We need a wet grinding jar for our 750 W mixer grinder. Home cooks will use it every day for batter, chutney and spice paste, running it up to three minutes at a time. It ships with every machine and also sells as a spare, 200,000 a year in all. It should hold at least 1.4 litres to the brim and weigh no more than 0.6 kg empty. To suit the carton, keep it under 205 mm high without the lid and under 200 mm long over the handle. People will carry it with wet hands, so leave at least 20 mm for fingers behind the grip, and 75 N hanging in the jar mustn't bend or loosen anything. Nothing may leak onto the motor, and whatever touches food must be food-grade.

The motor unit and lid already exist. The socket is 87.5 mm in bore and 30 mm deep. It takes three lugs at 120 degrees, 22 mm wide and 3 mm high at the jar's foot, reaching 92 mm across, with one lug under the handle. The jar locks with a 20 degree clockwise twist. The drive also turns clockwise seen from above: 18,000 rpm empty, about 10,000 at work, 0.6 N m normally and 2 N m in a jam. Its coupler has four slots for vanes up to 3 mm thick and 32 mm across, with their tips 5 to 6 mm above the jar's foot. The lid plugs 10 mm into a round 128 mm mouth and seats on a flat 140 mm rim.

Repair shops stock parts for 8 mm shafts and own ordinary hand tools, so let them renew the bearing with those. Aim for a factory cost of about 5 dollars. We're an appliance maker with our own press and moulding shops. The presses have no side action, and slides in our moulds run only along the machine's axes.

**Design reasoning**

**What the jar has to survive**

Three cases size the jar. At 18,000 rpm empty, the blade tries to straighten and the bearing runs fastest. In a jam, 2 N m passes from the motor to the blade, and the food passes it on through the jar to the lugs. When the jar is carried, 75 N hangs beside the hand. Heights below count from the underside of the steel floor.

**A cup that tapers to suit the blade**

A straight cup as wide as the mouth would hold 1.4 litres in only 109 mm of height. But its blade would have to reach about 59 mm radius to sweep the floor. Stirring torque grows with roughly the fifth power of span, so this costs some 2.6 times the torque of a blade of 48.6 mm radius. I taper the cup instead, from 51.7 mm radius at the floor to 60.7 mm, then step out to a nearly straight band for the lid. With the rim at 150 mm it holds 1.55 litres.

The shell is 0.6 mm stainless 304, drawn in three stages with one anneal between them. A moulded plastic cup would be cheaper to shape, but hard spices would scratch it. Three flow breakers, 3 mm deep, turn the swirl back onto the blade. The presses have no side action, so each breaker stands upright toward its lower tip and runs out into the leaning wall. The punch can then leave.

**A blade that wants to straighten**

The blade is 1.2 mm stainless 420, hardened, with a 97 mm span. Its wings are cranked 7.8 mm down to sweep near the floor, rise at 15 degrees, and end in tips at 55 degrees that cut higher up.

Each wing weighs about 3.1 g and pulls with 370 N at 18,000 rpm. This force acts about 4.3 mm off the root bend, where the strip is 15 mm wide before bevelling: 370 × 4.3 / (15 × 1.2² / 6) ≈ 440 MPa, plus 20 MPa of direct pull. I estimate a peak of 630 MPa at the ends of the stiffening darts. Hardened 420 yields above 1,200 MPa.

Two flats on the shaft drive the blade. The nut above and the coupler below both have left-hand M6 threads, so the load tightens them. One threaded steel insert serves in both nylon mouldings. The nut is 12 mm across flats, a common spanner size.

**Bushes or ball bearings**

Two 8 mm ball bearings would take the speed easily. They cost more, and rust once a seal weeps. At a 5 dollar target I choose two flanged, oil-filled bronze bushes, 8 x 12 x 8 mm, which suit the repair trade's 8 mm shafts. The price is rubbing speed: π × 8 mm × 300 rev/s = 7.5 m/s when empty, against a steady rating of 5 m/s. At 10,000 rpm it is 4.2 m/s. Running empty is half over the rating, so this stays open: the bush maker must allow it for three minutes, or ball bearings must go in.

The shaft's journal is ground to 7.97 mm, for 0.03 mm of play. The coupler tightens against a cone on the shaft, so it can't clamp the bushes. A picked shim sets 0.2 mm of end play.

**Three ways out through the floor**

- Round the shaft, a sprung lip seal sits in a stainless cap, so food meets no aluminium.
- Round the cap, a 3 mm silicone gasket is squeezed by 0.7 mm between its brim and the raised centre of the floor.
- At the four floor screws, bonded seals lie under the heads.

The screws pull the steel floor onto an aluminium bearing housing, metal on metal. This sets the gasket's squeeze and passes the bushes' heat into the wet floor.

**Holding a plastic base without clamping plastic**

The simple way is to trap the ABS base between floor and housing. The plastic would creep, and the screws and gasket would slacken. Instead, the housing's 56 mm table passes through the base and touches the floor directly. An O-ring under the base's deck, squeezed from 2.5 to 2.0 mm, presses the deck upward. With the deck at ±0.2 mm, the turned step at ±0.02 mm and the cord at ±0.09 mm, 0.19 to 0.81 mm of squeeze remains, so every base is held.

Three pegs key the base to the housing. In a jam each carries 2 N m / (3 × 33 mm) ≈ 20 N. Food drag turns the jar clockwise, toward the socket's stops.

**A handle hung on thin sheet**

A welded bracket would avoid holes in the wall, but it adds a piece and leaves marks to polish out. I use two tapping screws from inside, with nylon washers, in a flat pressed into the wall. The flat ends about 12 mm under the rim, which leaves the mouth round for the lid.

The jar's weight acts 63 mm from this seat, and the handle pushes on the wall about 13 mm under the screws. The pair therefore pulls with 75 × 63 / 13 ≈ 360 N. The wall needs the hardness of its last draw, so no anneal follows it. Inside the ABS handle, two webs behind the screw bosses take the tension, and four ribs take the compression round the corner into the grip. A snap-on cover hides the bosses and gives the thumb a rest.

**How the pieces are made**

At 200,000 a year every made piece justifies its own tooling.

- Shell, seal cap and nut collar are drawn, so their corners are round.
- The blade is blanked to its finished outline in one stroke, which keeps it balanced, then formed, hardened and bevelled.
- Shaft and insert are cold-headed. The shaft's threads are rolled, and its journal is ground.
- The housing is die cast in A380. Table, cap recess and bore are turned in one chucking, so they share an axis.
- Base, handle and cover are moulded in ABS; nut cap and coupler in PA6 over their inserts. All have draft, and slides free only the lugs, a slot and a hook, each along a machine axis.
- The gasket is cut from sheet.

Bushes, shaft seal, O-ring, bonded seals, washers, shims and screws are bought in standard sizes.

**Putting it together**

1. Press the seal into its cap and the bushes into the housing. Add cap, gasket and O-ring.
2. Push the housing up into the base, notches on pegs. Set the shell on top with its handle holes over a lug, and drive the four floor screws.
3. Snap the cover on the handle, and screw the handle on from inside the jar.
4. Fit blade, nut and fibre washer to the shaft, and lower it through the seal and bushes.
5. From below, add the steel washer and shim, then screw on the coupler.

**Check against the brief**

- Capacity: met, 1.55 litres against 1.4.
- Mass: met by calculation, about 0.49 kg against 0.6. The shell is 65,000 mm² × 0.6 mm × 7.9 g/cm³ ≈ 0.31 kg of it.
- Size: met, 184 mm high against 205 and about 178 mm long against 200.
- Finger room: met, 28 mm along the grip and 25 mm where it starts to curve into the arm, against 20.
- 75 N in the jar: to be tested. I estimate 37 MPa in the handle against 45 for ABS, and about 300 MPa in the wall. Hard-drawn wall should yield above 500 MPa; fully annealed sheet might not hold.
- Leaks: to be tested with water, also at the handle's screw holes, 18 mm under the rim. If their flat nylon washers weep, bonded seals must replace them.
- Three-minute runs: open, and to be tested, above all running empty, where the bushes exceed their rating.
- 18,000 rpm and 2 N m jams: to be tested. The blade's estimated peak is about half its yield.
- Socket, drive and lid: met for fit. The skirt is 86.4 to 87.2 mm across, which leaves only 0.3 mm in the bore at its top, so the moulding must hold that size. The lugs reach 92 mm. The four vanes are 3 mm thick and 32 mm across, and their tips stand 5.6 mm above the foot, or 5.8 mm with the end play taken up. The mouth is 128 mm and the rim 140 mm across.
- Food-grade materials: to be tested. Shaft seal, fibre washer and bonded seals are specified so; the silicone gasket, the nut's PA6 and the handle's nylon washers still need certificates.
- Repair: to be tested. The 8 mm shaft, 12 mm nut and slotted screws suit the shops, but the bushes are pressed in, and drawing them out with hand tools has yet to be proved. Failing that, the housing must be sold with bushes fitted.
- Cost: not costed; every piece must be priced against the 5 dollars before release. Plain bushes, the shared insert and standard bought parts serve it.

Some weak spots remain to be mended. The bushes have no oil felt, and no weep hole drains a leak before it reaches them; the housing needs both, with the hole led clear of the motor. The fibre washer under the shaft's collar sits in the food, so its wear must be measured. Each end-play shim is picked by hand. The four floor screws are evenly spaced, so the base fits four ways and, until one screw is shifted, the fitter must set a lug under the handle.

design.py (build123d, millimetres) builds the pieces and their assembly, and ends with product, the parts list, where each made piece names the folder of its shop programs. Its other words: bodies: what moves as one, the first standing still; joins: how the copies of a body hold; joints: a tree, each at 0 in the pose drawn; order: each copy with the way it comes from, and how far; show: about six seconds of the product at work; set: formed after fitting; part_of: the larger machine; yearly: how many are made in a year; spec: the ratings, loads, sizes and flows of such a product.

FILE: design.py
"""Wet grinding jar of a mixer grinder, 1.5 litres."""
from functools import cache
from math import atan2, cos, degrees, exp, radians, sin, tan

from build123d import *


UP = (Align.CENTER, Align.CENTER, Align.MIN)
DOWN = (Align.CENTER, Align.CENTER, Align.MAX)
DRAFT = tan(radians(1))

# Shell. Its heights, and those of handle, base and housing, count from the floor's underside.
SHELL_T = 0.6
RIM_R, RIM_Z = 70, 150
RIM_LIP = 2.2  # the rim's edge is turned down
MOUTH_R, BAND_R, STEP_R, FLOOR_R = 64, 63.7, 60.7, 51.7  # inside
STEP_Z0, STEP_Z1 = 120.5, 125
CONE_R0, CONE_R1, CONE_Z = 18, 13.3, 7  # raised centre of the floor
FLOOR_HOLE = 19.6
BREAKERS, BREAKER_TURN, BREAKER_Z, BREAKER_TIP = 3, 18, 66, 24  # heights of the middle and of the lower tip
BREAKER_L, BREAKER_W, BREAKER_DEPTH, BREAKER_BEND, BREAKER_CROWN = 78, 21, 3, 1, 150  # of its face
BREAKER_SLOPE = radians(35)
FLAT_X, FLAT_Z = 62.8, 137  # flat seat for the handle's screws; above it the mouth is round for the lid
SCREWS, SCREW_R, SCREW_TURN = 4, 23.5, 42
M4, M4_PITCH, M4_CLEAR, SCREW_L = 4, 0.7, 4.5, 10  # ISO 1580 M4 x 10 in ISO 273 holes; two screws lie under the blade
HANDLE_SCREW_Y, HANDLE_SCREW_Z = 6.5, 132
TAPPING_D, TAPPING_L, TAPPING_PILOT = 4.2, 16, 3.5

# Handle and cover: one outer form, in rows of (back, half width, height)
GRIP_ROWS = [(102, 5, 36), (106, 10, 37.5), (107.5, 12.5, 42.5), (106, 12.5, 51), (104.5, 12.5, 59), (105.5, 13.5, 67), (107, 14, 77),
             (105.5, 14.5, 88), (103, 15, 101), (100, 15.5, 112), (96.5, 15.5, 119), (93.5, 15, 128), (87.5, 14.5, 136),
             (80.5, 13, 142), (74, 9.5, 145), (68.5, 5.5, 146.5)]
FINGER_LINE = [(52, 119), (69, 115.5), (79, 112.5), (85, 107.5), (88.5, 98), (89, 88), (86.5, 76), (85, 63), (86, 51), (89, 42), (93.5, 33)]  # (x, z)
TOE_X, TOE_R = 88.5, 8.5  # round notch in the grip's lower end
GRIP_NOSE, GRIP_DRAFT = 13, tan(radians(1.5))
BEAK, BEAK_Z, BEAK_L = 1, 112, 8  # the back comes to a point at the cover's tip
GRIP_WALL, GRIP_EDGE, COVER_WALL = 3, 1, 2
SEAM = Plane((98, 0, 117), x_dir=(0, 1, 0), z_dir=(sin(radians(10)), 0, cos(radians(10))))
PLATE_W, PLATE_T, PLATE_Z, BOSS_D, BOSS_END = 25, 3, 144, 8.4, 78.5
WEB_T, WEB_END, WEB_END_Z = 2.6, 92.5, 119
NECK_RIBS, NECK_PITCH, NECK_RIB_T, NECK_ROOT_X, NECK_EDGE = 4, 5.4, 1.9, 105, 0.5
NECK_LINE = [(52, 119.5), (69, 116), (79, 113), (85.5, 107.5), (90, 98), (95, 88), (108, 72)]  # the ribs' edge, (x, z)
LEDGE_Z, HOOK_W, HOOK_T, HOOK_GAP = 127, 9, 1.2, 0.3
BARB, BARB_LAND, BARB_L, BARB_SLOPE, BARB_BITE = 1, 0.6, 3, tan(radians(35)), 0.15
FIN_X, FIN_T, TENON_L, LIP_H, COVER_PLAY = 88, 1.4, 4.5, 1.2, 0.1

# Base, for the maker's own twist-lock socket
BASE_H, SKIRT_R, SKIRT_T, SKIRT_TAPER = 34, 43.2, 2.1, 0.4  # the skirt at its foot
DECK_T, CRADLE_R, CRADLE_Z = 2.5, 51.7, 1.3
RIBS, RIB_T, RIB_H, PEG_W, CRUSH_R = 6, 1.6, 9, 3, 0.8
LUG_R, LUG_W = 46, 22
LUGS, LUG_H, LUG_RAMP = 3, 3, 1

# Bush housing and what it holds
JOURNAL, RUN_PLAY, END_PLAY = 8, 0.03, 0.2
BUSH_D, BUSH_L, BUSH_FLANGE_D, BUSH_FLANGE_T = 12, 8, 16, 2  # seat H7 for ISO 2795 flanged bushes 8 x 12 x 8
SEAL_D, SEAL_H, SEAL_GRIP = 18, 5, 0.4  # ISO 6194 sprung lip seal 8 x 18 x 5; its lip's grip on diameter
BODY_D, RIM_H, HUB_D, HUB_Z = 28, 0.7, 18, -12.2
TABLE_D, TABLE_PLAY, NIP = 56, 0.6, 0.04  # the table is a spigot in the base's deck; NIP: how far it crushes the centring ribs
CORD, CORD_SQUEEZE, STOP_GAP = 2.5, 0.5, 0.4  # O-ring 56 x 2.5 round the spigot: it presses the deck against the floor
FLANGE_Z = -DECK_T - (CORD - CORD_SQUEEZE)
FLANGE_D, WALL, PAD_D, PAD_Z, NOTCH_R = 68, 3, 9, -9, 31.5
GASKET_D, GASKET_T, SQUEEZE = 25, 3, 0.7
CUP_T, CUP_BEND = 0.5, 1  # sheet and inner radius of seal cap and nut collar
CAP_H, CAP_HOLE, BRIM_D, BRIM_PLAY = 7.9, 8.6, 26, 0.2
SEAT_Z = CONE_Z - SHELL_T - (GASKET_T - SQUEEZE) - CUP_T
THRUST, STEEL, NYLON = (8.4, 16, 0.8), (8.1, 16, 1), (4.3, 9, 0.8)  # washers: bore, outside, thickness
SHIM = (8, 14, 0.5)  # picked at assembly, 0.1 to 1 thick, to set the end play
BONDED, BONDED_BORE, BONDED_LIP = (6.2, 8.6, 1), 4.9, 0.15  # bonded seal M4: its steel ring and its rubber lip

# Shaft, from the blade's seat; both threads are M6 x 1, left-hand
M6, M6_PITCH, THREAD_L, RUN_OUT = 6, 1, 9, 5.35  # ISO 261, rolled on its pitch diameter
COLLAR_D, COLLAR_T, COLLAR_ROOT, KEY_AF, KEY_H = 14, 2.4, 0.3, 6.2, 1.3
LEAD = tan(radians(30))  # the journal ends in a cone: the seal's lead-in to ISO 6194, and the coupler's seat
SHAFT_R = (JOURNAL - RUN_PLAY) / 2
LEAD_L = (SHAFT_R - RUN_OUT / 2) / LEAD
BLADE_Z = SEAT_Z + CAP_H + THRUST[2] + COLLAR_T
COUPLER_Z = HUB_Z - BUSH_FLANGE_T - END_PLAY - STEEL[2] - SHIM[2]
JOURNAL_END = COUPLER_Z - BLADE_Z

# Blade, from the hub's underside
BLADE_T, BLADE_BEND, BLADE_TURN = 1.2, 2, 131
HUB_X, ROOT_X, KNEE_X, CRANK, TIP_L = 14.5, 20, 44, 7.8, 8
WING_RISE, TIP_RISE = 15, 55
MID_W, HUB_W, ROOT_W, KNEE_W, TIP_W = 20.5, 17.5, 15, 8, 5
DART_R, DART_DEPTH = 1.3, 1.3
BEVEL, LAND, KEY_PLAY = 25, 0.2, 0.1

# Blade nut, insert and coupler
NUT_AF, NUT_H, NUT_FLANGE_D, NUT_FLANGE_T = 12, 18.5, 17.5, 3.5  # for a spanner of 12
NUT_CUP_D, NUT_CUP_HOLE = NUT_FLANGE_D + 0.3, JOURNAL + 0.4  # the hole clears the shaft's flats
TABS, TAB_W, TAB_R, TAB_TURN = 5, 3, 7.2, 25
INSERT_D, INSERT_L, INSERT_FLANGE_D, INSERT_FLANGE_T = 8.5, 9.5, 11, 1.5
GROOVE_D, GROOVE_Z, GROOVE_W = 7.7, 5, 1.5
RECESS_D, RECESS_H = 6.2, 3  # clears the run-out of the shaft's thread
COUPLER_D, COUPLER_T, COUPLER_HUB, COUPLER_H, VANES, VANE_T, ROOF = 34, 3, 14, 12.5, 4, 3, 2

SCREW_PLACES = PolarLocations(SCREW_R, SCREWS, SCREW_TURN).locations
HANDLE_SCREW_AT = [(side * HANDLE_SCREW_Y, HANDLE_SCREW_Z) for side in (-1, 1)]
SEAT_X = FLAT_X + SHELL_T
WALL_LEAN = (STEP_R - FLOOR_R) / (STEP_Z0 - SHELL_T)
DECK_TOP, DECK_UNDER = SEAM.offset(LIP_H), SEAM.offset(LIP_H - GRIP_WALL)


@cache
def jar_form(out):
    """The drawn cup as a solid, out to that far beyond its inner face."""
    with BuildLine() as section:
        FilletPolyline((0, CONE_Z), (CONE_R1, CONE_Z), (CONE_R0, SHELL_T), (FLOOR_R, SHELL_T), (STEP_R, STEP_Z0), (BAND_R, STEP_Z1),
                       (MOUTH_R, RIM_Z), (RIM_R, RIM_Z), (RIM_R, RIM_Z - RIM_LIP), radius=[2.2, 2, 5, 3, 3, 2, 1.8])
    line = section.wire().offset_2d(out, side=Side.RIGHT, closed=False) if out else section.wire()
    start, end = sorted((line @ 0, line @ 1), key=lambda p: p.X)
    with BuildPart() as form:
        with BuildSketch(Plane.XZ):
            with BuildLine():
                add(line)
                Polyline(end, (RIM_R + 5, end.Y), (RIM_R + 5, RIM_Z + 5), (0, RIM_Z + 5), start)
            make_face()
        revolve(axis=Axis.Z)
        with BuildSketch(Plane.XZ):
            x, z = FLAT_X + out, FLAT_Z - out * tan(radians(45 / 2))
            Polygon((x, STEP_Z0), (x + 2, STEP_Z0), (x + 2, z + 2), (x, z), align=None)
        extrude(amount=MOUTH_R / 3, both=True, mode=Mode.SUBTRACT)
    return form.part


def breaker(grow):
    """An oval flow breaker with a flat face and sloping sides, as the solid that dents the wall."""
    middle = (FLOOR_R + (BREAKER_Z - SHELL_T) * WALL_LEAN - BREAKER_DEPTH, 0, BREAKER_Z)
    face = Plane(middle, x_dir=(-WALL_LEAN, 0, -1), z_dir=(1, 0, -WALL_LEAN))
    with BuildPart() as dent:
        for deep in (0, 2 * BREAKER_DEPTH):
            spread = deep / tan(BREAKER_SLOPE) + grow * tan(BREAKER_SLOPE / 2)
            with BuildSketch(face.offset(SHELL_T - grow + deep)):
                Ellipse(BREAKER_L / 2 + spread, BREAKER_W / 2 + spread)
        loft()
        fillet(dent.faces().sort_by(Axis.X)[0].edges(), BREAKER_BEND + grow)
        # toward its lower tip it stands upright and runs out into the leaning wall, so that the punch draws out
        with Locations((FLOOR_R + BREAKER_TIP * WALL_LEAN + SHELL_T + BREAKER_CROWN, 0)):
            Cylinder(BREAKER_CROWN + grow, RIM_Z, align=UP, mode=Mode.INTERSECT)
    return dent.part


def dented_form(out):
    """The same cup with its flow breakers."""
    with BuildPart() as form:
        add(jar_form(out))
        with PolarLocations(0, BREAKERS, BREAKER_TURN):
            add(breaker(SHELL_T - out), mode=Mode.SUBTRACT)
    return form.part


def make_shell():
    with BuildPart() as shell:
        add(dented_form(SHELL_T))
        add(dented_form(0), mode=Mode.SUBTRACT)
        with BuildSketch():
            Circle(FLOOR_HOLE / 2)
            with Locations(SCREW_PLACES):
                Circle(M4_CLEAR / 2)
        extrude(amount=CONE_Z + 1, both=True, mode=Mode.SUBTRACT)
        with BuildSketch(Plane.YZ):
            with Locations(HANDLE_SCREW_AT):
                Circle(M4_CLEAR / 2)
        extrude(amount=RIM_R, mode=Mode.SUBTRACT)
    return shell.part


@cache
def grip_form(wall):
    """Handle and cover as one solid that reaches into the jar, less that wall."""
    rows, count, inner_end = Spline(*GRIP_ROWS), 36, 45 - wall
    with BuildPart() as form:
        for t in (k / count for k in range(count + 1)):
            (back, half, z), way = rows @ t, rows % t
            lean = atan2((way.X + way.Y) / 2, way.Z)
            back, half, z = back - wall * cos(lean), half - wall * cos(lean), z + wall * sin(lean)
            nose = GRIP_NOSE - wall
            root, flank, shoulder = [(x, half - (x + nose) * GRIP_DRAFT) for x in (inner_end - back, -nose, -nose / 3)]
            curve = [flank, shoulder, (0, shoulder[1] / 2), (BEAK * exp(-((z - BEAK_Z) / BEAK_L) ** 2), 0)]
            with BuildSketch(Pos(back, 0, z) * Rot(0, -2, 0)):
                with BuildLine():
                    Bezier(*curve)
                    Bezier(*[(x, -y) for x, y in curve[::-1]])
                    Polyline((flank[0], -flank[1]), (root[0], -root[1]), root, flank)
                make_face()
        loft()
    return form.part


def finger_room(line):
    """What is open between the jar and the grip's edges."""
    with BuildPart() as room:
        with BuildSketch(Plane.XZ.offset(-RIM_R)):
            with BuildLine():
                edge = Spline(*line)
                Polyline(edge @ 1, ((edge @ 1).X, 0), (0, 0), (0, (edge @ 0).Y), edge @ 0)
            make_face()
        extrude(amount=2 * RIM_R)
    return room.part


def make_handle():
    with BuildPart() as handle:
        # hollow grip under a closed deck, which is raised to a lip that locates the cover
        add(grip_form(0))
        split(bisect_by=SEAM, keep=Keep.BOTTOM)
        with BuildPart():
            add(grip_form(COVER_WALL + COVER_PLAY))
            split(bisect_by=DECK_TOP, keep=Keep.BOTTOM)
            split(bisect_by=SEAM.offset(-1))
        with BuildPart(mode=Mode.SUBTRACT):
            add(grip_form(GRIP_WALL))
            split(bisect_by=DECK_UNDER, keep=Keep.BOTTOM)
        add(finger_room(FINGER_LINE), mode=Mode.SUBTRACT)
        fillet(handle.faces().filter_by(GeomType.EXTRUSION).edges().filter_by(lambda e: e.length > 4), GRIP_EDGE)
        with Locations((TOE_X, 0, GRIP_ROWS[0][2])):
            Cylinder(TOE_R, 4 * GRIP_WALL, mode=Mode.SUBTRACT)
        # ribs in the neck carry the jar's weight round the corner into the grip, and bear on the wall under its step
        with BuildPart() as ribs:
            with BuildSketch(Plane.YZ.offset(NECK_ROOT_X)):
                with Locations((0, NECK_LINE[-1][1])), GridLocations(NECK_PITCH, 0, NECK_RIBS, 1):
                    Rectangle(NECK_RIB_T, LEDGE_Z - NECK_LINE[-1][1], align=(Align.CENTER, Align.MIN))
            extrude(amount=STEP_R - 3 - NECK_ROOT_X, taper=0.5)
            add(finger_room(NECK_LINE), mode=Mode.SUBTRACT)
            fillet(ribs.faces().filter_by(GeomType.EXTRUSION).edges().filter_by(lambda e: e.length > 4), NECK_EDGE)
            add(grip_form(GRIP_WALL / 2), mode=Mode.INTERSECT)
            split(bisect_by=DECK_UNDER.offset(1), keep=Keep.BOTTOM)
        # screw plate with two bosses, and between them the ledge for the cover's hook
        with BuildPart():
            with BuildSketch(Plane.YZ.offset(SEAT_X - 1)):
                with Locations((0, PLATE_Z)):
                    RectangleRounded(PLATE_W, 40, 10, align=(Align.CENTER, Align.MAX))
            extrude(amount=PLATE_T + 1, taper=1)
            with BuildSketch(Plane.YZ.offset(SEAT_X)):
                with Locations(HANDLE_SCREW_AT):
                    Circle(BOSS_D / 2)
                with Locations((0, LEDGE_Z - (BOSS_END - SEAT_X) * DRAFT)):
                    Rectangle(2 * HANDLE_SCREW_Y, GRIP_WALL, align=(Align.CENTER, Align.MIN))
            extrude(amount=BOSS_END - SEAT_X, taper=1)
            # each boss stands on a web that runs back to the deck's end, and carries a gusset that backs the plate's top
            with BuildSketch(Plane.YZ.offset(SEAT_X)):
                with Locations(HANDLE_SCREW_AT):
                    Rectangle(WEB_T, 25, align=(Align.CENTER, Align.MAX))
                    Rectangle(WEB_T, PLATE_Z - 1.5 - HANDLE_SCREW_Z, align=(Align.CENTER, Align.MIN))
            extrude(amount=WEB_END - SEAT_X, taper=0.6)
            with BuildSketch(Plane.XZ):
                Polygon((SEAT_X + PLATE_T, PLATE_Z + 1), (BOSS_END, HANDLE_SCREW_Z + BOSS_D / 2 + 1), (BOSS_END, HANDLE_SCREW_Z - 2),
                        (WEB_END, WEB_END_Z), (WEB_END + 1, WEB_END_Z), (WEB_END + 1, PLATE_Z + 1), align=None)
            extrude(amount=RIM_R, both=True, mode=Mode.SUBTRACT)
            split(bisect_by=SEAM.offset(-0.5))
        # seat on the wall, and pilot holes
        add(jar_form(SHELL_T), mode=Mode.SUBTRACT)
        with BuildSketch(Plane.YZ.offset(FLAT_X)):
            with Locations(HANDLE_SCREW_AT):
                Circle(TAPPING_PILOT / 2)
        extrude(amount=BOSS_END + 1 - FLAT_X, taper=0.6, mode=Mode.SUBTRACT)
        # slot in the deck for the cover's tenon
        with BuildSketch(Plane.XY.offset(SEAM.origin.Z)):
            with Locations((FIN_X + TENON_L / 2, 0)):
                Rectangle(TENON_L + 2 * COVER_PLAY, FIN_T + 2 * COVER_PLAY)
        extrude(amount=2 * GRIP_WALL, both=True, mode=Mode.SUBTRACT)
    return handle.part


def make_handle_cover():
    """The barb is drawn unbent, so it reaches into the ledge; fitted, its slope pulls the cover down on the seam, and its square land keeps it on."""
    stem, catch = BOSS_END + HOOK_GAP, LEDGE_Z + BARB_BITE - (BARB - BARB_LAND) * BARB_SLOPE
    with BuildPart() as cover:
        add(grip_form(0))
        add(grip_form(COVER_WALL), mode=Mode.SUBTRACT)
        split(bisect_by=SEAM)
        add(jar_form(SHELL_T + 2 * COVER_PLAY), mode=Mode.SUBTRACT)
        # a fin in the nose ends in a tenon; the hook hangs from the crown, shut in above the deck
        with BuildPart():
            with BuildSketch(Plane.XY.offset(SEAM.origin.Z)):
                with Locations((FIN_X, 0)):
                    Rectangle(2 * TENON_L, FIN_T, align=(Align.MIN, Align.CENTER))
            extrude(amount=30, taper=-0.7)
            split(bisect_by=DECK_TOP.offset(2 * COVER_PLAY))
            with BuildSketch(Plane.XY.offset(SEAM.origin.Z)):
                with Locations((FIN_X, 0)):
                    Rectangle(TENON_L, FIN_T, align=(Align.MIN, Align.CENTER))
            with BuildSketch(Plane.XY.offset(catch - BARB_L)):
                with Locations((stem, 0)):
                    Rectangle(HOOK_T, HOOK_W, align=(Align.MIN, Align.CENTER))
            extrude(amount=30, taper=-0.7)
            with BuildSketch(Plane.XZ):
                Polygon((BOSS_END + 1, LEDGE_Z + BARB_BITE + BARB_SLOPE), (BOSS_END - BARB + BARB_LAND, catch), (BOSS_END - BARB, catch),
                        (BOSS_END - BARB, catch - 0.6), (stem, catch - BARB_L), (BOSS_END + 1, catch - BARB_L), align=None)
            extrude(amount=HOOK_W / 2, both=True)
            add(grip_form(COVER_WALL / 2), mode=Mode.INTERSECT)
    return cover.part


def make_base():
    bore, inside, rib_r = (TABLE_D + TABLE_PLAY) / 2, SKIRT_R - SKIRT_T, FLANGE_D / 2 + 1
    with BuildPart() as base:
        # skirt under a flat deck, whose rim cups the shell's corner and leads spills down the outside
        with BuildSketch(Plane.XZ):
            with BuildLine():
                FilletPolyline((bore, CRADLE_Z), (CRADLE_R, CRADLE_Z), (CRADLE_R - 0.8, -DECK_T), (SKIRT_R + SKIRT_TAPER, -DECK_T), (SKIRT_R, -BASE_H),
                               (inside, -BASE_H), (inside - SKIRT_TAPER, -DECK_T), (bore, -DECK_T), radius=[0, 0, 3, 1.5, 0.6, 0.6, 1, 0], close=True)
            make_face()
        revolve(axis=Axis.Z)
        add(jar_form(SHELL_T), mode=Mode.SUBTRACT)
        # crush ribs centre the housing's table in the deck
        with BuildSketch():
            with PolarLocations(TABLE_D / 2 - NIP + CRUSH_R, RIBS, 180 / RIBS):
                Circle(CRUSH_R)
        extrude(amount=0.5 - DECK_T)
        # a wall round the O-ring; it stands clear of the housing's flange, and meets it only if the base is wrenched
        with BuildSketch(Plane.XY.offset(-DECK_T)):
            Circle(NOTCH_R + RIB_T)
            Circle(NOTCH_R, mode=Mode.SUBTRACT)
        extrude(amount=FLANGE_Z + STOP_GAP + DECK_T, taper=1)
        # ribs from deck to skirt; those behind the lugs end in a peg that keys into the housing's flange
        with BuildSketch(Plane.XY.offset(-DECK_T)):
            with PolarLocations(rib_r, RIBS):
                Rectangle(inside + 0.5 - rib_r, RIB_T, align=(Align.MIN, Align.CENTER))
        extrude(amount=-RIB_H, taper=0.6)
        with BuildSketch(Plane.XY.offset(-DECK_T)):
            with PolarLocations(NOTCH_R + 0.3, LUGS):
                Rectangle(rib_r + 1 - NOTCH_R, PEG_W, align=(Align.MIN, Align.CENTER))
        extrude(amount=FLANGE_Z - WALL + DECK_T, taper=1)
        # twist-lock lugs, ramped at the end that leads as the jar is turned clockwise
        with BuildPart(mode=Mode.PRIVATE) as lug:
            with BuildSketch(Plane.YZ):
                Polygon((-LUG_W / 2, 0), (LUG_W / 2, 0), (LUG_W / 2, LUG_H), (-LUG_W / 4, LUG_H), (-LUG_W / 2, LUG_H - LUG_RAMP), align=None)
            extrude(amount=LUG_R)
            Cone(LUG_R - 0.1, LUG_R, LUG_H, align=UP, mode=Mode.INTERSECT)
            Cylinder(SKIRT_R - SKIRT_T / 2, LUG_H, align=UP, mode=Mode.SUBTRACT)
        with Locations((0, 0, -BASE_H)), PolarLocations(0, LUGS):
            add(lug.part)
    return base.part

def make_bush_housing(stock=0):
    """Its table is screwed to the floor, metal on metal, and passes the bushes' heat into it. With stock: the casting before it is turned and tapped."""
    bore, brim, body = BUSH_D / 2, (BRIM_D + BRIM_PLAY) / 2 - stock, BODY_D / 2 + stock
    table, flange, hub, lean = TABLE_D / 2 + stock, FLANGE_D / 2 + stock, HUB_D / 2, stock / 3
    seat, rim, ledge, end = SEAT_Z + stock, SEAT_Z + RIM_H + stock, FLANGE_Z + stock, HUB_Z - stock
    cored = [(bore - stock / 2, end), (bore - 1.3 * stock, ledge), (bore - stock / 2, seat)]
    bored = [(bore + 0.5, end), (bore, end + 0.5), (bore, seat - 0.5), (bore + 0.5, seat)]
    inside = cored if stock else bored
    top = [(brim - lean, seat), (brim, rim), (body, rim), (body + lean, stock), (table - 0.3, stock), (table, stock - 0.3), (table + lean, ledge), (flange, ledge)]
    under = [(flange - lean, FLANGE_Z - WALL), (TABLE_D / 2 - 2.1, FLANGE_Z - WALL), (TABLE_D / 2 - 2.5, -WALL),
             (BODY_D / 2 - 1.6, -WALL), (BODY_D / 2 - 2, SEAT_Z - WALL), (hub + 0.6, SEAT_Z - WALL), (hub, end)]
    with BuildPart() as housing:
        with BuildSketch(Plane.XZ):
            with BuildLine():
                FilletPolyline(*inside, *top, *under, radius=[0] * len(inside) + [0.2, 0, 0, 0.8, 0, 0, 0.4, 0] + [0, 0.8, 0.8, 0.8, 0.8, 0.8, 0], close=True)
            make_face()
        revolve(axis=Axis.Z)
        # four pads for the floor screws, which end inside the spigot's wall
        with BuildPart(mode=Mode.PRIVATE) as pad:
            with Locations((0, 0, -WALL)):
                Cylinder(PAD_D / 2 + 1, 0.4, align=UP)
                Cone(PAD_D / 2 - 0.2, PAD_D / 2, -WALL - PAD_Z, align=DOWN)
            fillet(pad.edges().filter_by(GeomType.CIRCLE).group_by(Axis.Z)[1].sort_by(SortBy.RADIUS)[0], 0.8)
        with BuildPart():
            with Locations(SCREW_PLACES):
                add(pad.part)
            with Locations((0, 0, FLANGE_Z - 1)):
                add(make_ring(TABLE_D - 2, FLANGE_D, -FLANGE_Z), mode=Mode.SUBTRACT)
        # notches for the base's pegs
        with BuildSketch(Plane.XY.offset(FLANGE_Z + 0.5)):
            with PolarLocations(NOTCH_R, LUGS):
                Rectangle(2 * WALL, PEG_W + 0.2, align=(Align.MIN, Align.CENTER))
        extrude(amount=-2 * WALL, taper=-2, mode=Mode.SUBTRACT)
        if not stock:
            with Locations(SCREW_PLACES):
                Hole(M4 / 2)
    return housing.part


def make_cup(inside, height, hole):
    """A drawn cup that stands on its floor."""
    with BuildPart() as cup:
        Cylinder(inside / 2 + CUP_T, height, align=UP)
        fillet(cup.edges().sort_by(Axis.Z)[0], CUP_BEND + CUP_T)
        offset(amount=-CUP_T, openings=cup.faces().sort_by(Axis.Z)[-1])
        Hole(hole / 2)
    return cup.part


def make_seal_cap():
    """A hat that holds the shaft seal; the gasket seals on its brim and clamps it, so no food reaches the housing."""
    wall, crown = (SEAL_D + CUP_T) / 2, CAP_H - CUP_T / 2
    with BuildPart() as cap:
        with BuildSketch(Plane.XZ):
            with BuildLine():
                FilletPolyline((CAP_HOLE / 2, crown), (wall, crown), (wall, CUP_T / 2), (BRIM_D / 2, CUP_T / 2), radius=CUP_BEND + CUP_T / 2)
            trace(line_width=CUP_T)
        revolve(axis=Axis.Z)
    return cap.part


def make_nut_collar(folded=True):
    """A steel cup under the nut cap, which bears on the blade; its tabs hold it on the cap's flange."""
    wall, lip = NUT_CUP_D / 2, CUP_T + NUT_FLANGE_T
    with BuildPart() as collar:
        with BuildSketch(Plane.XZ):
            with BuildLine():
                r, z = wall + CUP_T / 2, lip + CUP_T / 2
                if folded:
                    FilletPolyline((r, lip - 1), (r, z), (TAB_R, z), radius=1.5 * CUP_T)
                else:
                    Line((r, lip - 1), (r, z + r - TAB_R - CUP_T))
            trace(line_width=CUP_T)
        revolve(axis=Axis.Z)
        with BuildSketch():
            with PolarLocations(wall, TABS):
                Rectangle(wall, TAB_W)
        extrude(amount=3 * lip, mode=Mode.INTERSECT)
        add(make_cup(NUT_CUP_D, lip - CUP_T, NUT_CUP_HOLE))
    return collar.part


def make_insert(bored=True):
    with BuildPart() as insert:
        Cylinder(INSERT_D / 2, INSERT_L, align=UP)
        Cylinder(INSERT_FLANGE_D / 2, INSERT_FLANGE_T, align=UP)
        with BuildSketch(Plane.XY.offset(GROOVE_Z)):
            Circle(INSERT_D)
            Circle(GROOVE_D / 2, mode=Mode.SUBTRACT)
        extrude(amount=GROOVE_W, mode=Mode.SUBTRACT)
        if bored:
            Hole(M6 / 2)
            Cylinder(RECESS_D / 2, RECESS_H, align=UP, mode=Mode.SUBTRACT)
            Cone(SHAFT_R, RUN_OUT / 2, LEAD_L, align=UP, mode=Mode.SUBTRACT)
    return insert.part


def make_nut_cap():
    with BuildPart() as cap:
        with BuildSketch(Plane.XY.offset(NUT_FLANGE_T)):
            RegularPolygon(NUT_AF / 2, 6, major_radius=False)
        extrude(amount=NUT_H - NUT_FLANGE_T, taper=0.5)
        fillet(cap.edges().group_by(Axis.Z)[-1], 0.6)
        with BuildPart() as flange:
            Cylinder(NUT_FLANGE_D / 2, NUT_FLANGE_T, align=UP)
            fillet(flange.edges().sort_by(Axis.Z)[0], CUP_BEND)
            fillet(flange.edges().sort_by(Axis.Z)[-1], CUP_T)
        fillet(cap.edges().filter_by(GeomType.LINE).filter_by_position(Axis.Z, NUT_FLANGE_T - 0.1, NUT_FLANGE_T + 0.1), 0.6)
        add(make_insert(bored=False), mode=Mode.SUBTRACT)
        with Locations((0, 0, INSERT_L)):
            Cone(2.4, 2.25, NUT_H - INSERT_L - 2.5, align=UP, mode=Mode.SUBTRACT)  # cored through the thread
    return cap.part


def make_coupler():
    """A disc with four vanes for the motor's coupler; it hangs with the vanes down, and their roofs turn it into mesh."""
    eaves, half = COUPLER_H - ROOF, VANE_T / 2 - (COUPLER_H - ROOF) * DRAFT
    with BuildPart() as coupler:
        with BuildSketch(Plane.YZ):
            with BuildLine():
                FilletPolyline((-VANE_T / 2, 0), (-half, eaves), (0, COUPLER_H + 0.3), (half, eaves), (VANE_T / 2, 0), radius=[0, 0, 0.3, 0, 0], close=True)
            make_face()
        extrude(amount=COUPLER_D / 2, both=True)
        Cone(COUPLER_D / 2 - 1, COUPLER_D / 2 - 1 - COUPLER_H * DRAFT, COUPLER_H, align=UP, mode=Mode.INTERSECT)
        with PolarLocations(0, VANES // 2, angular_range=180):
            add(coupler.part)
        with BuildPart() as hub:
            Cone(COUPLER_HUB / 2, COUPLER_HUB / 2 - COUPLER_H * DRAFT, COUPLER_H, align=UP)
            chamfer(hub.edges().sort_by(Axis.Z)[-1], ROOF / 2)
        upright = coupler.edges().filter_by(lambda e: e.bounding_box().size.Z > eaves - 0.1)
        fillet(upright.sort_by_distance((0, 0, 0))[:2 * VANES], 1)
        Cylinder(COUPLER_D / 2, COUPLER_T, align=UP)
        fillet(coupler.faces().filter_by(Plane.XY).sort_by(Axis.Z)[1].inner_wires().edges(), 0.7)
        add(make_insert(bored=False), mode=Mode.SUBTRACT)
    return coupler.part


def make_shaft():
    """From below: thread, cone, journal, collar, two flats that drive the blade, thread."""
    r, tip, neck, top, end = SHAFT_R, M6 / 2 - 0.6, JOURNAL_END - LEAD_L, KEY_H + THREAD_L, JOURNAL_END - THREAD_L
    with BuildPart() as shaft:
        with BuildSketch(Plane.XZ):
            Polygon((0, end), (tip, end), (M6 / 2, end + 0.6), (M6 / 2, neck - 0.5), (RUN_OUT / 2, neck - 0.5),
                    (RUN_OUT / 2, neck), (r, JOURNAL_END), (r, -COLLAR_T), (COLLAR_D / 2, -COLLAR_T),
                    (COLLAR_D / 2, 0), (JOURNAL / 2, 0), (JOURNAL / 2, KEY_H), (RUN_OUT / 2, KEY_H), (RUN_OUT / 2, KEY_H + M6_PITCH),
                    (M6 / 2, KEY_H + M6_PITCH), (M6 / 2, top - 0.6), (tip, top), (0, top), align=None)
        revolve(axis=Axis.Z)
        for z, radius in ((-COLLAR_T, COLLAR_ROOT), (JOURNAL_END, 1)):
            fillet(shaft.edges().filter_by_position(Axis.Z, z - 0.01, z + 0.01).filter_by(GeomType.CIRCLE), radius)
        with Locations((0, KEY_AF / 2 + 1), (0, -KEY_AF / 2 - 1)):
            Box(JOURNAL, 2, KEY_H, align=UP, mode=Mode.SUBTRACT)
    return shaft.part


def blade_line():
    """Hub, root, knee and tip along the middle of the strip, as (x, z)."""
    hub, root = Vector(HUB_X, BLADE_T / 2), Vector(ROOT_X, BLADE_T / 2 - CRANK)
    knee = root + Vector(1, tan(radians(WING_RISE))) * (KNEE_X - ROOT_X)
    return hub, root, knee, knee + Vector(cos(radians(TIP_RISE)), sin(radians(TIP_RISE))) * TIP_L


def blade_form(up):
    """All that lies under the strip's upper (1) or lower (-1) face, with a dart across the hub's and the tips' bends."""
    hub, root, knee, tip = blade_line()
    half = [hub, root, knee, tip * 2 - knee]
    with BuildLine() as middle:
        FilletPolyline(*[(-p.X, p.Y) for p in half[::-1]], *half, radius=BLADE_BEND + BLADE_T / 2)
    line = middle.wire().offset_2d(BLADE_T / 2, side=Side.LEFT if up > 0 else Side.RIGHT, closed=False)
    with BuildPart() as form:
        with BuildSketch(Plane.XZ):
            with BuildLine():
                add(line)
                Polyline(line @ 1, ((line @ 1).X, -3 * CRANK), ((line @ 0).X, -3 * CRANK), line @ 0)
            make_face()
        extrude(amount=MID_W, both=True)
        for at, rise, side in ((hub, -degrees(atan2(CRANK, ROOT_X - HUB_X)) / 2, 1), (knee, (WING_RISE + TIP_RISE) / 2, -1)):
            axis = Pos(at.X, 0, at.Y) * Rot(0, -rise, 0) * Pos(0, 0, side * (DART_R + BLADE_T / 2 - DART_DEPTH)) * Rot(0, 90, 0)
            with Locations(axis, Rot(0, 0, 180) * axis):
                Cylinder(DART_R + BLADE_T * (1 - side * up) / 2, 9, mode=Mode.SUBTRACT if side > 0 else Mode.ADD)
    return form.part


def leading_edge():
    """Both ends of the cutting edge of the wing on +x, which leads as the blade turns clockwise."""
    hub, root, knee, tip = blade_line()
    lift = (BLADE_T / 2 - LAND) / cos(radians(WING_RISE))
    a, b = Vector(root.X, -ROOT_W / 2, root.Y + lift), Vector(knee.X, -KNEE_W / 2, knee.Y + lift)
    return a - (b - a) * 0.1, b + (b - a) * 0.1


def blade_outline():
    """As seen from above."""
    tip = blade_line()[-1]
    with BuildLine() as outline:
        ThreePointArc((-HUB_X, -HUB_W / 2), (0, -MID_W / 2), (HUB_X, -HUB_W / 2))
        Polyline((HUB_X, -HUB_W / 2), (ROOT_X, -ROOT_W / 2), (KNEE_X, -KNEE_W / 2), (tip.X, -TIP_W / 2), (tip.X, TIP_W / 2), (KNEE_X, KNEE_W / 2))
        SagittaArc((KNEE_X, KNEE_W / 2), (ROOT_X, ROOT_W / 2), -0.5)
        Line((ROOT_X, ROOT_W / 2), (HUB_X, HUB_W / 2))
        add(outline.line.rotate(Axis.Z, 180))
    return outline.wire()


def make_blade():
    wing_up = Vector(-sin(radians(WING_RISE)), 0, cos(radians(WING_RISE)))
    with BuildPart() as blade:
        add(blade_form(1))
        add(blade_form(-1), mode=Mode.SUBTRACT)
        with BuildSketch():
            make_face(blade_outline().edges())
            with BuildSketch(mode=Mode.SUBTRACT):
                Circle((JOURNAL + KEY_PLAY) / 2)
                Rectangle(2 * JOURNAL, KEY_AF + KEY_PLAY, mode=Mode.INTERSECT)
        extrude(amount=2 * CRANK, both=True, mode=Mode.INTERSECT)
        # the leading edges are bevelled from below
        a, b = leading_edge()
        with BuildPart(mode=Mode.PRIVATE) as wheel:
            with BuildSketch(Plane(a, x_dir=wing_up.cross(b - a), z_dir=b - a)):
                Polygon((-1, tan(radians(BEVEL))), (-1, -2), (2 / tan(radians(BEVEL)), -2), align=None)
            extrude(amount=(b - a).length)
        with PolarLocations(0, 2):
            add(wheel.part, mode=Mode.SUBTRACT)
    return blade.part


def make_ring(bore, outside, thickness):
    with BuildPart() as ring:
        Cylinder(outside / 2, thickness, align=UP)
        Hole(bore / 2)
    return ring.part


def make_floor_gasket():
    """It hugs the seal cap. Drawn as cut, so it reaches into brim and floor by the squeeze."""
    return make_ring(SEAL_D + 2 * CUP_T, GASKET_D, GASKET_T)


def make_base_ring():
    """An O-ring, drawn as sold, so it reaches into deck and flange by the squeeze."""
    with BuildPart() as ring:
        Torus((TABLE_D + CORD) / 2, CORD / 2)
    return ring.part


def make_bush():
    """The flange seats on z = 0: it stops the bush as this is pressed in, and is a thrust face."""
    with BuildPart() as bush:
        add(make_ring(JOURNAL, BUSH_FLANGE_D, BUSH_FLANGE_T))
        with Locations((0, 0, BUSH_FLANGE_T - BUSH_L)):
            add(make_ring(JOURNAL, BUSH_D, BUSH_L))
        rims = bush.edges().filter_by(GeomType.CIRCLE).group_by(Axis.Z)
        chamfer(rims[0] + rims[-1], 0.4)
    return bush.part


def make_shaft_seal():
    """Its sprung lip faces the food. Lip and rubber jacket are drawn as sold, so they reach into shaft and cap."""
    r, outside = JOURNAL / 2, SEAL_D / 2 + 0.1
    with BuildPart() as seal:
        with BuildSketch(Plane.XZ):
            Polygon((r + 1.1, 0), (outside - 0.4, 0), (outside, 0.5), (outside, SEAL_H - 0.7), (outside - 0.5, SEAL_H), (outside - 1.4, SEAL_H),
                    (outside - 1.4, 1.4), (r + 1.5, 1.4), (r + 1.3, 2.1), (r + 1.5, 2.8), (r + 1.6, SEAL_H - 0.3), (r + 1, SEAL_H - 0.3),
                    (r - SEAL_GRIP / 2, SEAL_H - 1.4), (r + 0.8, 1.4), align=None)
            with Locations((r + 1.7, SEAL_H - 1.7)):
                Circle(0.45)  # garter spring
        revolve(axis=Axis.Z)
    return seal.part


def make_sealing_lip():
    """The rubber of a bonded seal stands proud of its steel ring, until head and floor meet that ring."""
    r, ring, t = BONDED_BORE / 2, BONDED[0] / 2, BONDED[2]
    with BuildPart() as lip:
        with BuildSketch(Plane.XZ):
            Polygon((r, 0.3), (r + 0.2, -BONDED_LIP), (r + 0.4, -BONDED_LIP), (ring, 0), (ring, t), (r + 0.4, t + BONDED_LIP),
                    (r + 0.2, t + BONDED_LIP), (r, t - 0.3), align=None)
        revolve(axis=Axis.Z)
    return lip.part


def make_floor_screw():
    """Slotted pan head, ISO 1580."""
    with BuildPart() as screw:
        Cylinder(4, 2.4, align=UP)
        fillet(screw.edges().sort_by(Axis.Z)[-1], 1.4)
        with Locations((0, 0, 2.4)):
            Box(9, 1.2, 1.1, align=DOWN, mode=Mode.SUBTRACT)
        Cylinder(M4 / 2, SCREW_L, align=DOWN)
    return screw.part


def make_handle_screw():
    """Domed pan head with a cross recess, ISO 7049."""
    with BuildPart() as screw:
        with BuildSketch(Plane.XZ):
            with BuildLine():
                Polyline((0, 3.1), (0, -TAPPING_L), (0.4, -TAPPING_L), (TAPPING_D / 2, 3.4 - TAPPING_L), (TAPPING_D / 2, 0), (4, 0), (4, 1.2))
                TangentArc((0, 3.1), (4, 1.2), tangent=(1, 0))
            make_face()
        revolve(axis=Axis.Z)
        with Locations((0, 0, 1.2)), PolarLocations(0, 2, angular_range=180):
            Box(4, 0.9, 2, align=UP, mode=Mode.SUBTRACT)
    return screw.part


if __name__ == "__main__":
    floor = Pos(0, 0, BASE_H)
    blade = floor * Pos(0, 0, BLADE_Z) * Rot(0, 0, BLADE_TURN)
    nut = floor * Pos(0, 0, BLADE_Z + BLADE_T + CUP_T)
    coupler = floor * Pos(0, 0, COUPLER_Z) * Rot(180, 0, 0)
    on_wall = [Pos(FLAT_X, y, z) * Rot(0, -90, 0) for y, z in HANDLE_SCREW_AT]
    on_floor = [at * Pos(0, 0, SHELL_T) for at in SCREW_PLACES]
    bush, insert, nylon, bonded, lip = make_bush(), make_insert(), make_ring(*NYLON), make_ring(*BONDED), make_sealing_lip()
    floor_screw, handle_screw = make_floor_screw(), make_handle_screw()
    assembly = Compound(children=[
        floor * make_shell(),  # Shell-1
        floor * make_base(),  # Base-1
        floor * make_bush_housing(),  # Bush housing-1
        floor * Pos(0, 0, (FLANGE_Z - DECK_T) / 2) * make_base_ring(),  # Base ring-1
        *[floor * at * bush for at in (Pos(0, 0, HUB_Z) * Rot(180, 0, 0), Pos(0, 0, SEAT_Z))],  # Bush
        floor * Pos(0, 0, SEAT_Z + BUSH_FLANGE_T) * make_shaft_seal(),  # Shaft seal-1
        floor * Pos(0, 0, SEAT_Z + CUP_T - SQUEEZE / 2) * make_floor_gasket(),  # Floor gasket-1
        floor * Pos(0, 0, SEAT_Z) * make_seal_cap(),  # Seal cap-1
        *[floor * at * bonded for at in on_floor],  # Sealing washer
        *[floor * at * lip for at in on_floor],  # Sealing lip
        *[floor * at * Pos(0, 0, BONDED[2]) * floor_screw for at in on_floor],  # Floor screw
        floor * make_handle(),  # Handle-1
        floor * make_handle_cover(),  # Handle cover-1
        *[floor * at * nylon for at in on_wall],  # Handle washer
        *[floor * at * Pos(0, 0, NYLON[2]) * handle_screw for at in on_wall],  # Handle screw
        blade * make_shaft(),  # Shaft-1
        blade * make_blade(),  # Blade-1
        nut * Pos(0, 0, -CUP_T) * Rot(0, 0, TAB_TURN) * make_nut_collar(),  # Nut collar-1
        nut * make_nut_cap(),  # Nut cap-1
        *[at * insert for at in (nut, coupler)],  # Insert
        floor * Pos(0, 0, SEAT_Z + CAP_H) * make_ring(*THRUST),  # Thrust washer-1
        floor * Pos(0, 0, COUPLER_Z + SHIM[2]) * make_ring(*STEEL),  # Steel washer-1
        floor * Pos(0, 0, COUPLER_Z) * make_ring(*SHIM),  # Shim-1
        coupler * make_coupler(),  # Coupler-1
    ])

STAINLESS = {"material": "stainless steel 304", "finish": "stainless steel"}
BONDED_SEAL = "bonded seal M4, 4.9 x 8.6 x 1, stainless A2 with a food-grade EPDM lip"
product = {
    "name": "Mixer grinder wet jar",
    "yearly": 200000,
    "part_of": "mixer grinder",
    "pieces": {
        "Shell": {"folder": "shell", "material": "stainless steel 304", "finish": "polished stainless steel"},
        "Base": {"folder": "base", "material": "ABS", "finish": "#3f97cb plastic"},
        "Handle": {"folder": "handle", "material": "ABS", "finish": "#b4b1b2 plastic"},
        "Handle cover": {"folder": "handle_cover", "material": "ABS", "finish": "#3f97cb plastic"},
        "Bush housing": {"folder": "bush_housing", "material": "aluminium A380", "finish": "aluminium",
                         "threads": [{"male": False, "d": M4, "pitch": M4_PITCH, "from": [*at.position], "to": [*at.position][:2] + [PAD_Z]} for at in SCREW_PLACES]},
        "Floor gasket": {"folder": "floor_gasket", "material": "silicone", "finish": "light grey rubber"},
        "Seal cap": {"folder": "seal_cap", **STAINLESS},
        "Shaft": {"folder": "shaft", "material": "stainless steel 420", "finish": "stainless steel",
                  "threads": [{"male": True, "d": M6, "pitch": M6_PITCH, "from": [0, 0, start], "to": [0, 0, end]}  # left-handed
                              for start, end in ((KEY_H + M6_PITCH, KEY_H + THREAD_L), (JOURNAL_END - LEAD_L - 0.5, JOURNAL_END - THREAD_L))]},
        "Blade": {"folder": "blade", "material": "stainless steel 420", "finish": "polished stainless steel"},
        "Nut collar": {"folder": "nut_collar", **STAINLESS, "set": True},
        "Nut cap": {"folder": "nut_cap", "material": "PA6", "finish": "#41444f plastic"},
        "Insert": {"folder": "insert", **STAINLESS, "threads": [{"male": False, "d": M6, "pitch": M6_PITCH, "from": [0, 0, RECESS_H], "to": [0, 0, INSERT_L]}]},  # left-handed
        "Coupler": {"folder": "coupler", "material": "PA6", "finish": "#e6e1d2 plastic"},
        "Bush": {"bought": "flanged sintered bush 8 x 12 x 8, flange 16 x 2", "material": "sintered bronze, soaked in food-grade oil", "finish": "bronze", "grams": 4.5},
        "Shaft seal": {"bought": "rotary shaft seal 8 x 18 x 5, type A, food-grade FKM, stainless spring, packed with food-grade grease",
                       "material": "rubber FKM", "finish": "black rubber", "grams": 2},
        "Base ring": {"bought": "ORING 56x2.5", "material": "silicone", "finish": "light grey rubber"},  # 70 Shore A
        "Thrust washer": {"bought": "fibre thrust washer 8.4 x 16 x 0.8, food-grade", "material": "phenolic laminate", "finish": "dark grey plastic", "grams": 0.2},
        "Steel washer": {"bought": "thrust washer 8.1 x 16 x 1, stainless, hardened and ground", "material": "stainless steel 420", "finish": "stainless steel", "grams": 1.2},
        "Shim": {"bought": "shim ring 8 x 14 x 0.5, stainless, DIN 988", **STAINLESS, "grams": 0.4},
        "Sealing washer": {"bought": BONDED_SEAL, **STAINLESS, "grams": 0.2},
        "Sealing lip": {"bought": BONDED_SEAL, "material": "rubber EPDM", "finish": "black rubber", "grams": 0.02},
        "Handle washer": {"bought": "NYLON M4", "finish": "dark grey plastic"},
        "Floor screw": {"bought": "slotted pan head screw ISO 1580 M4 x 10, stainless A2, with a food-grade locking patch", **STAINLESS, "grams": 1.6,
                        "threads": [{"male": True, "d": M4, "pitch": M4_PITCH, "from": [0, 0, 0], "to": [0, 0, -SCREW_L]}]},
        "Handle screw": {"bought": "pan head tapping screw ISO 7049 4.2 x 16, stainless A2", **STAINLESS, "grams": 2,
                         "threads": [{"male": True, "d": TAPPING_D, "pitch": -1.4, "from": [0, 0, 0], "to": [0, 0, -TAPPING_L]}]},
    },
    # the thrust washers and the shim float on the shaft; each goes with the piece that it lies on
    "bodies": {"jar": ["Shell-1"],
               "rotor": ["Shaft-1", "Blade-1", "Nut collar-1", "Nut cap-1", "Insert-1", "Insert-2", "Coupler-1", "Shim-1", "Steel washer-1"]},
    "joins": [
        # the bushes are sold oversize for an H7 seat, and are drawn as fitted
        ["Bush-1", "Bush housing-1", "press"], ["Bush-2", "Bush housing-1", "press"], ["Shaft seal-1", "Seal cap-1", "press"],
        ["Handle cover-1", "Handle-1", "snap"],
        ["Nut collar-1", "Nut cap-1", "stake"],  # its tabs are folded over, not upset
        ["Nut cap-1", "Insert-1", "overmould"], ["Coupler-1", "Insert-2", "overmould"],  # the knurl that takes the torque is drawn plain
    ],
    "joints": [{"name": "spin", "type": "hinge", "on": "jar", "moves": "rotor", "at": [0, 0, BASE_H], "axis": [0, 0, -1]}],

    "order": [
        {"group": "seal", "steps": [{"put": ["Seal cap-1"]}, {"put": ["Shaft seal-1"], "from": [0, 0, -1], "travel": 10}]},
        {"group": "bearing", "steps": [
            {"put": ["Bush housing-1"]},
            {"put": ["Bush-1"], "from": [0, 0, -1], "travel": 15},
            {"put": ["Bush-2"], "from": [0, 0, 1], "travel": 15},
            {"put": ["@seal"], "from": [0, 0, 1], "travel": 10},
            {"put": ["Floor gasket-1"], "from": [0, 0, 1], "travel": 10},
            {"put": ["Base ring-1"], "from": [0, 0, 1], "travel": 20}]},
        {"group": "grip", "steps": [{"put": ["Handle-1"]}, {"put": ["Handle cover-1"], "from": [0, 0, 1], "travel": 35}]},
        {"group": "nut", "steps": [
            {"put": ["Insert-1"]},
            {"put": ["Nut cap-1"], "from": [0, 0, 1], "travel": 20},  # moulded over the insert
            {"put": ["Nut collar-1"], "from": [0, 0, -1], "travel": 10}]},
        {"group": "cutter", "steps": [
            {"put": ["Shaft-1"]},
            {"put": ["Blade-1"], "from": [0, 0, 1], "travel": 25},
            {"put": ["@nut"], "from": [0, 0, 1], "travel": 15},  # screwed on anticlockwise
            {"put": ["Thrust washer-1"], "from": [0, 0, -1], "travel": 45}]},
        {"group": "coupling", "steps": [{"put": ["Insert-2"]}, {"put": ["Coupler-1"], "from": [0, 0, -1], "travel": 15}]},  # moulded over the insert
        {"put": ["Base-1"]},
        {"put": ["@bearing"], "from": [0, 0, -1], "travel": 50},
        {"put": ["Shell-1"], "from": [0, 0, 1], "travel": 20},
        *[{"put": [f"Sealing washer-{k + 1}", f"Sealing lip-{k + 1}"], "from": [0, 0, 1], "travel": 155} for k in range(SCREWS)],
        {"put": [f"Floor screw-{k + 1}" for k in range(SCREWS)], "from": [0, 0, 1], "travel": 165},
        {"put": ["@grip"], "from": [1, 0, 0], "travel": 30},
        {"put": ["Handle washer-1", "Handle washer-2"], "path": [[-25, 0, 0], [0, 0, 30]]},
        {"put": ["Handle screw-1", "Handle screw-2"], "path": [[-25, 0, 0], [0, 0, 30]]},
        {"put": ["@cutter"], "from": [0, 0, 1], "travel": 180},
        {"put": ["Steel washer-1"], "from": [0, 0, -1], "travel": 25},
        {"put": ["Shim-1"], "from": [0, 0, -1], "travel": 25},
        {"put": ["@coupling"], "from": [0, 0, -1], "travel": 25},  # screwed on against the shaft's cone, with a spanner on the nut
    ],
    "show": [{"move": {"spin": 360}, "seconds": 2}, {"move": {"spin": 2880}, "seconds": 4, "steady": True}],
    "spec": {"size": [None, 2 * RIM_R, BASE_H + RIM_Z],
             "flows": [{"of": "water", "bar": 0.015, "in": [30, 0, BASE_H + 20], "out": [30, 0, BASE_H + RIM_Z - 5]}],
             "loads": [{"on": "Handle-1", "newtons": 75, "way": [0, 0, 1], "at": [100, 0, 135]},
                       {"on": "Handle-1", "newtons": 75, "way": [1, 0, 0], "at": [105, 0, 110]},
                       {"on": "Handle-1", "newtons": 50, "way": [0, 1, 0], "at": [95, -14, 115]},
                       {"joint": "spin", "newton_metres": 2}]},
}
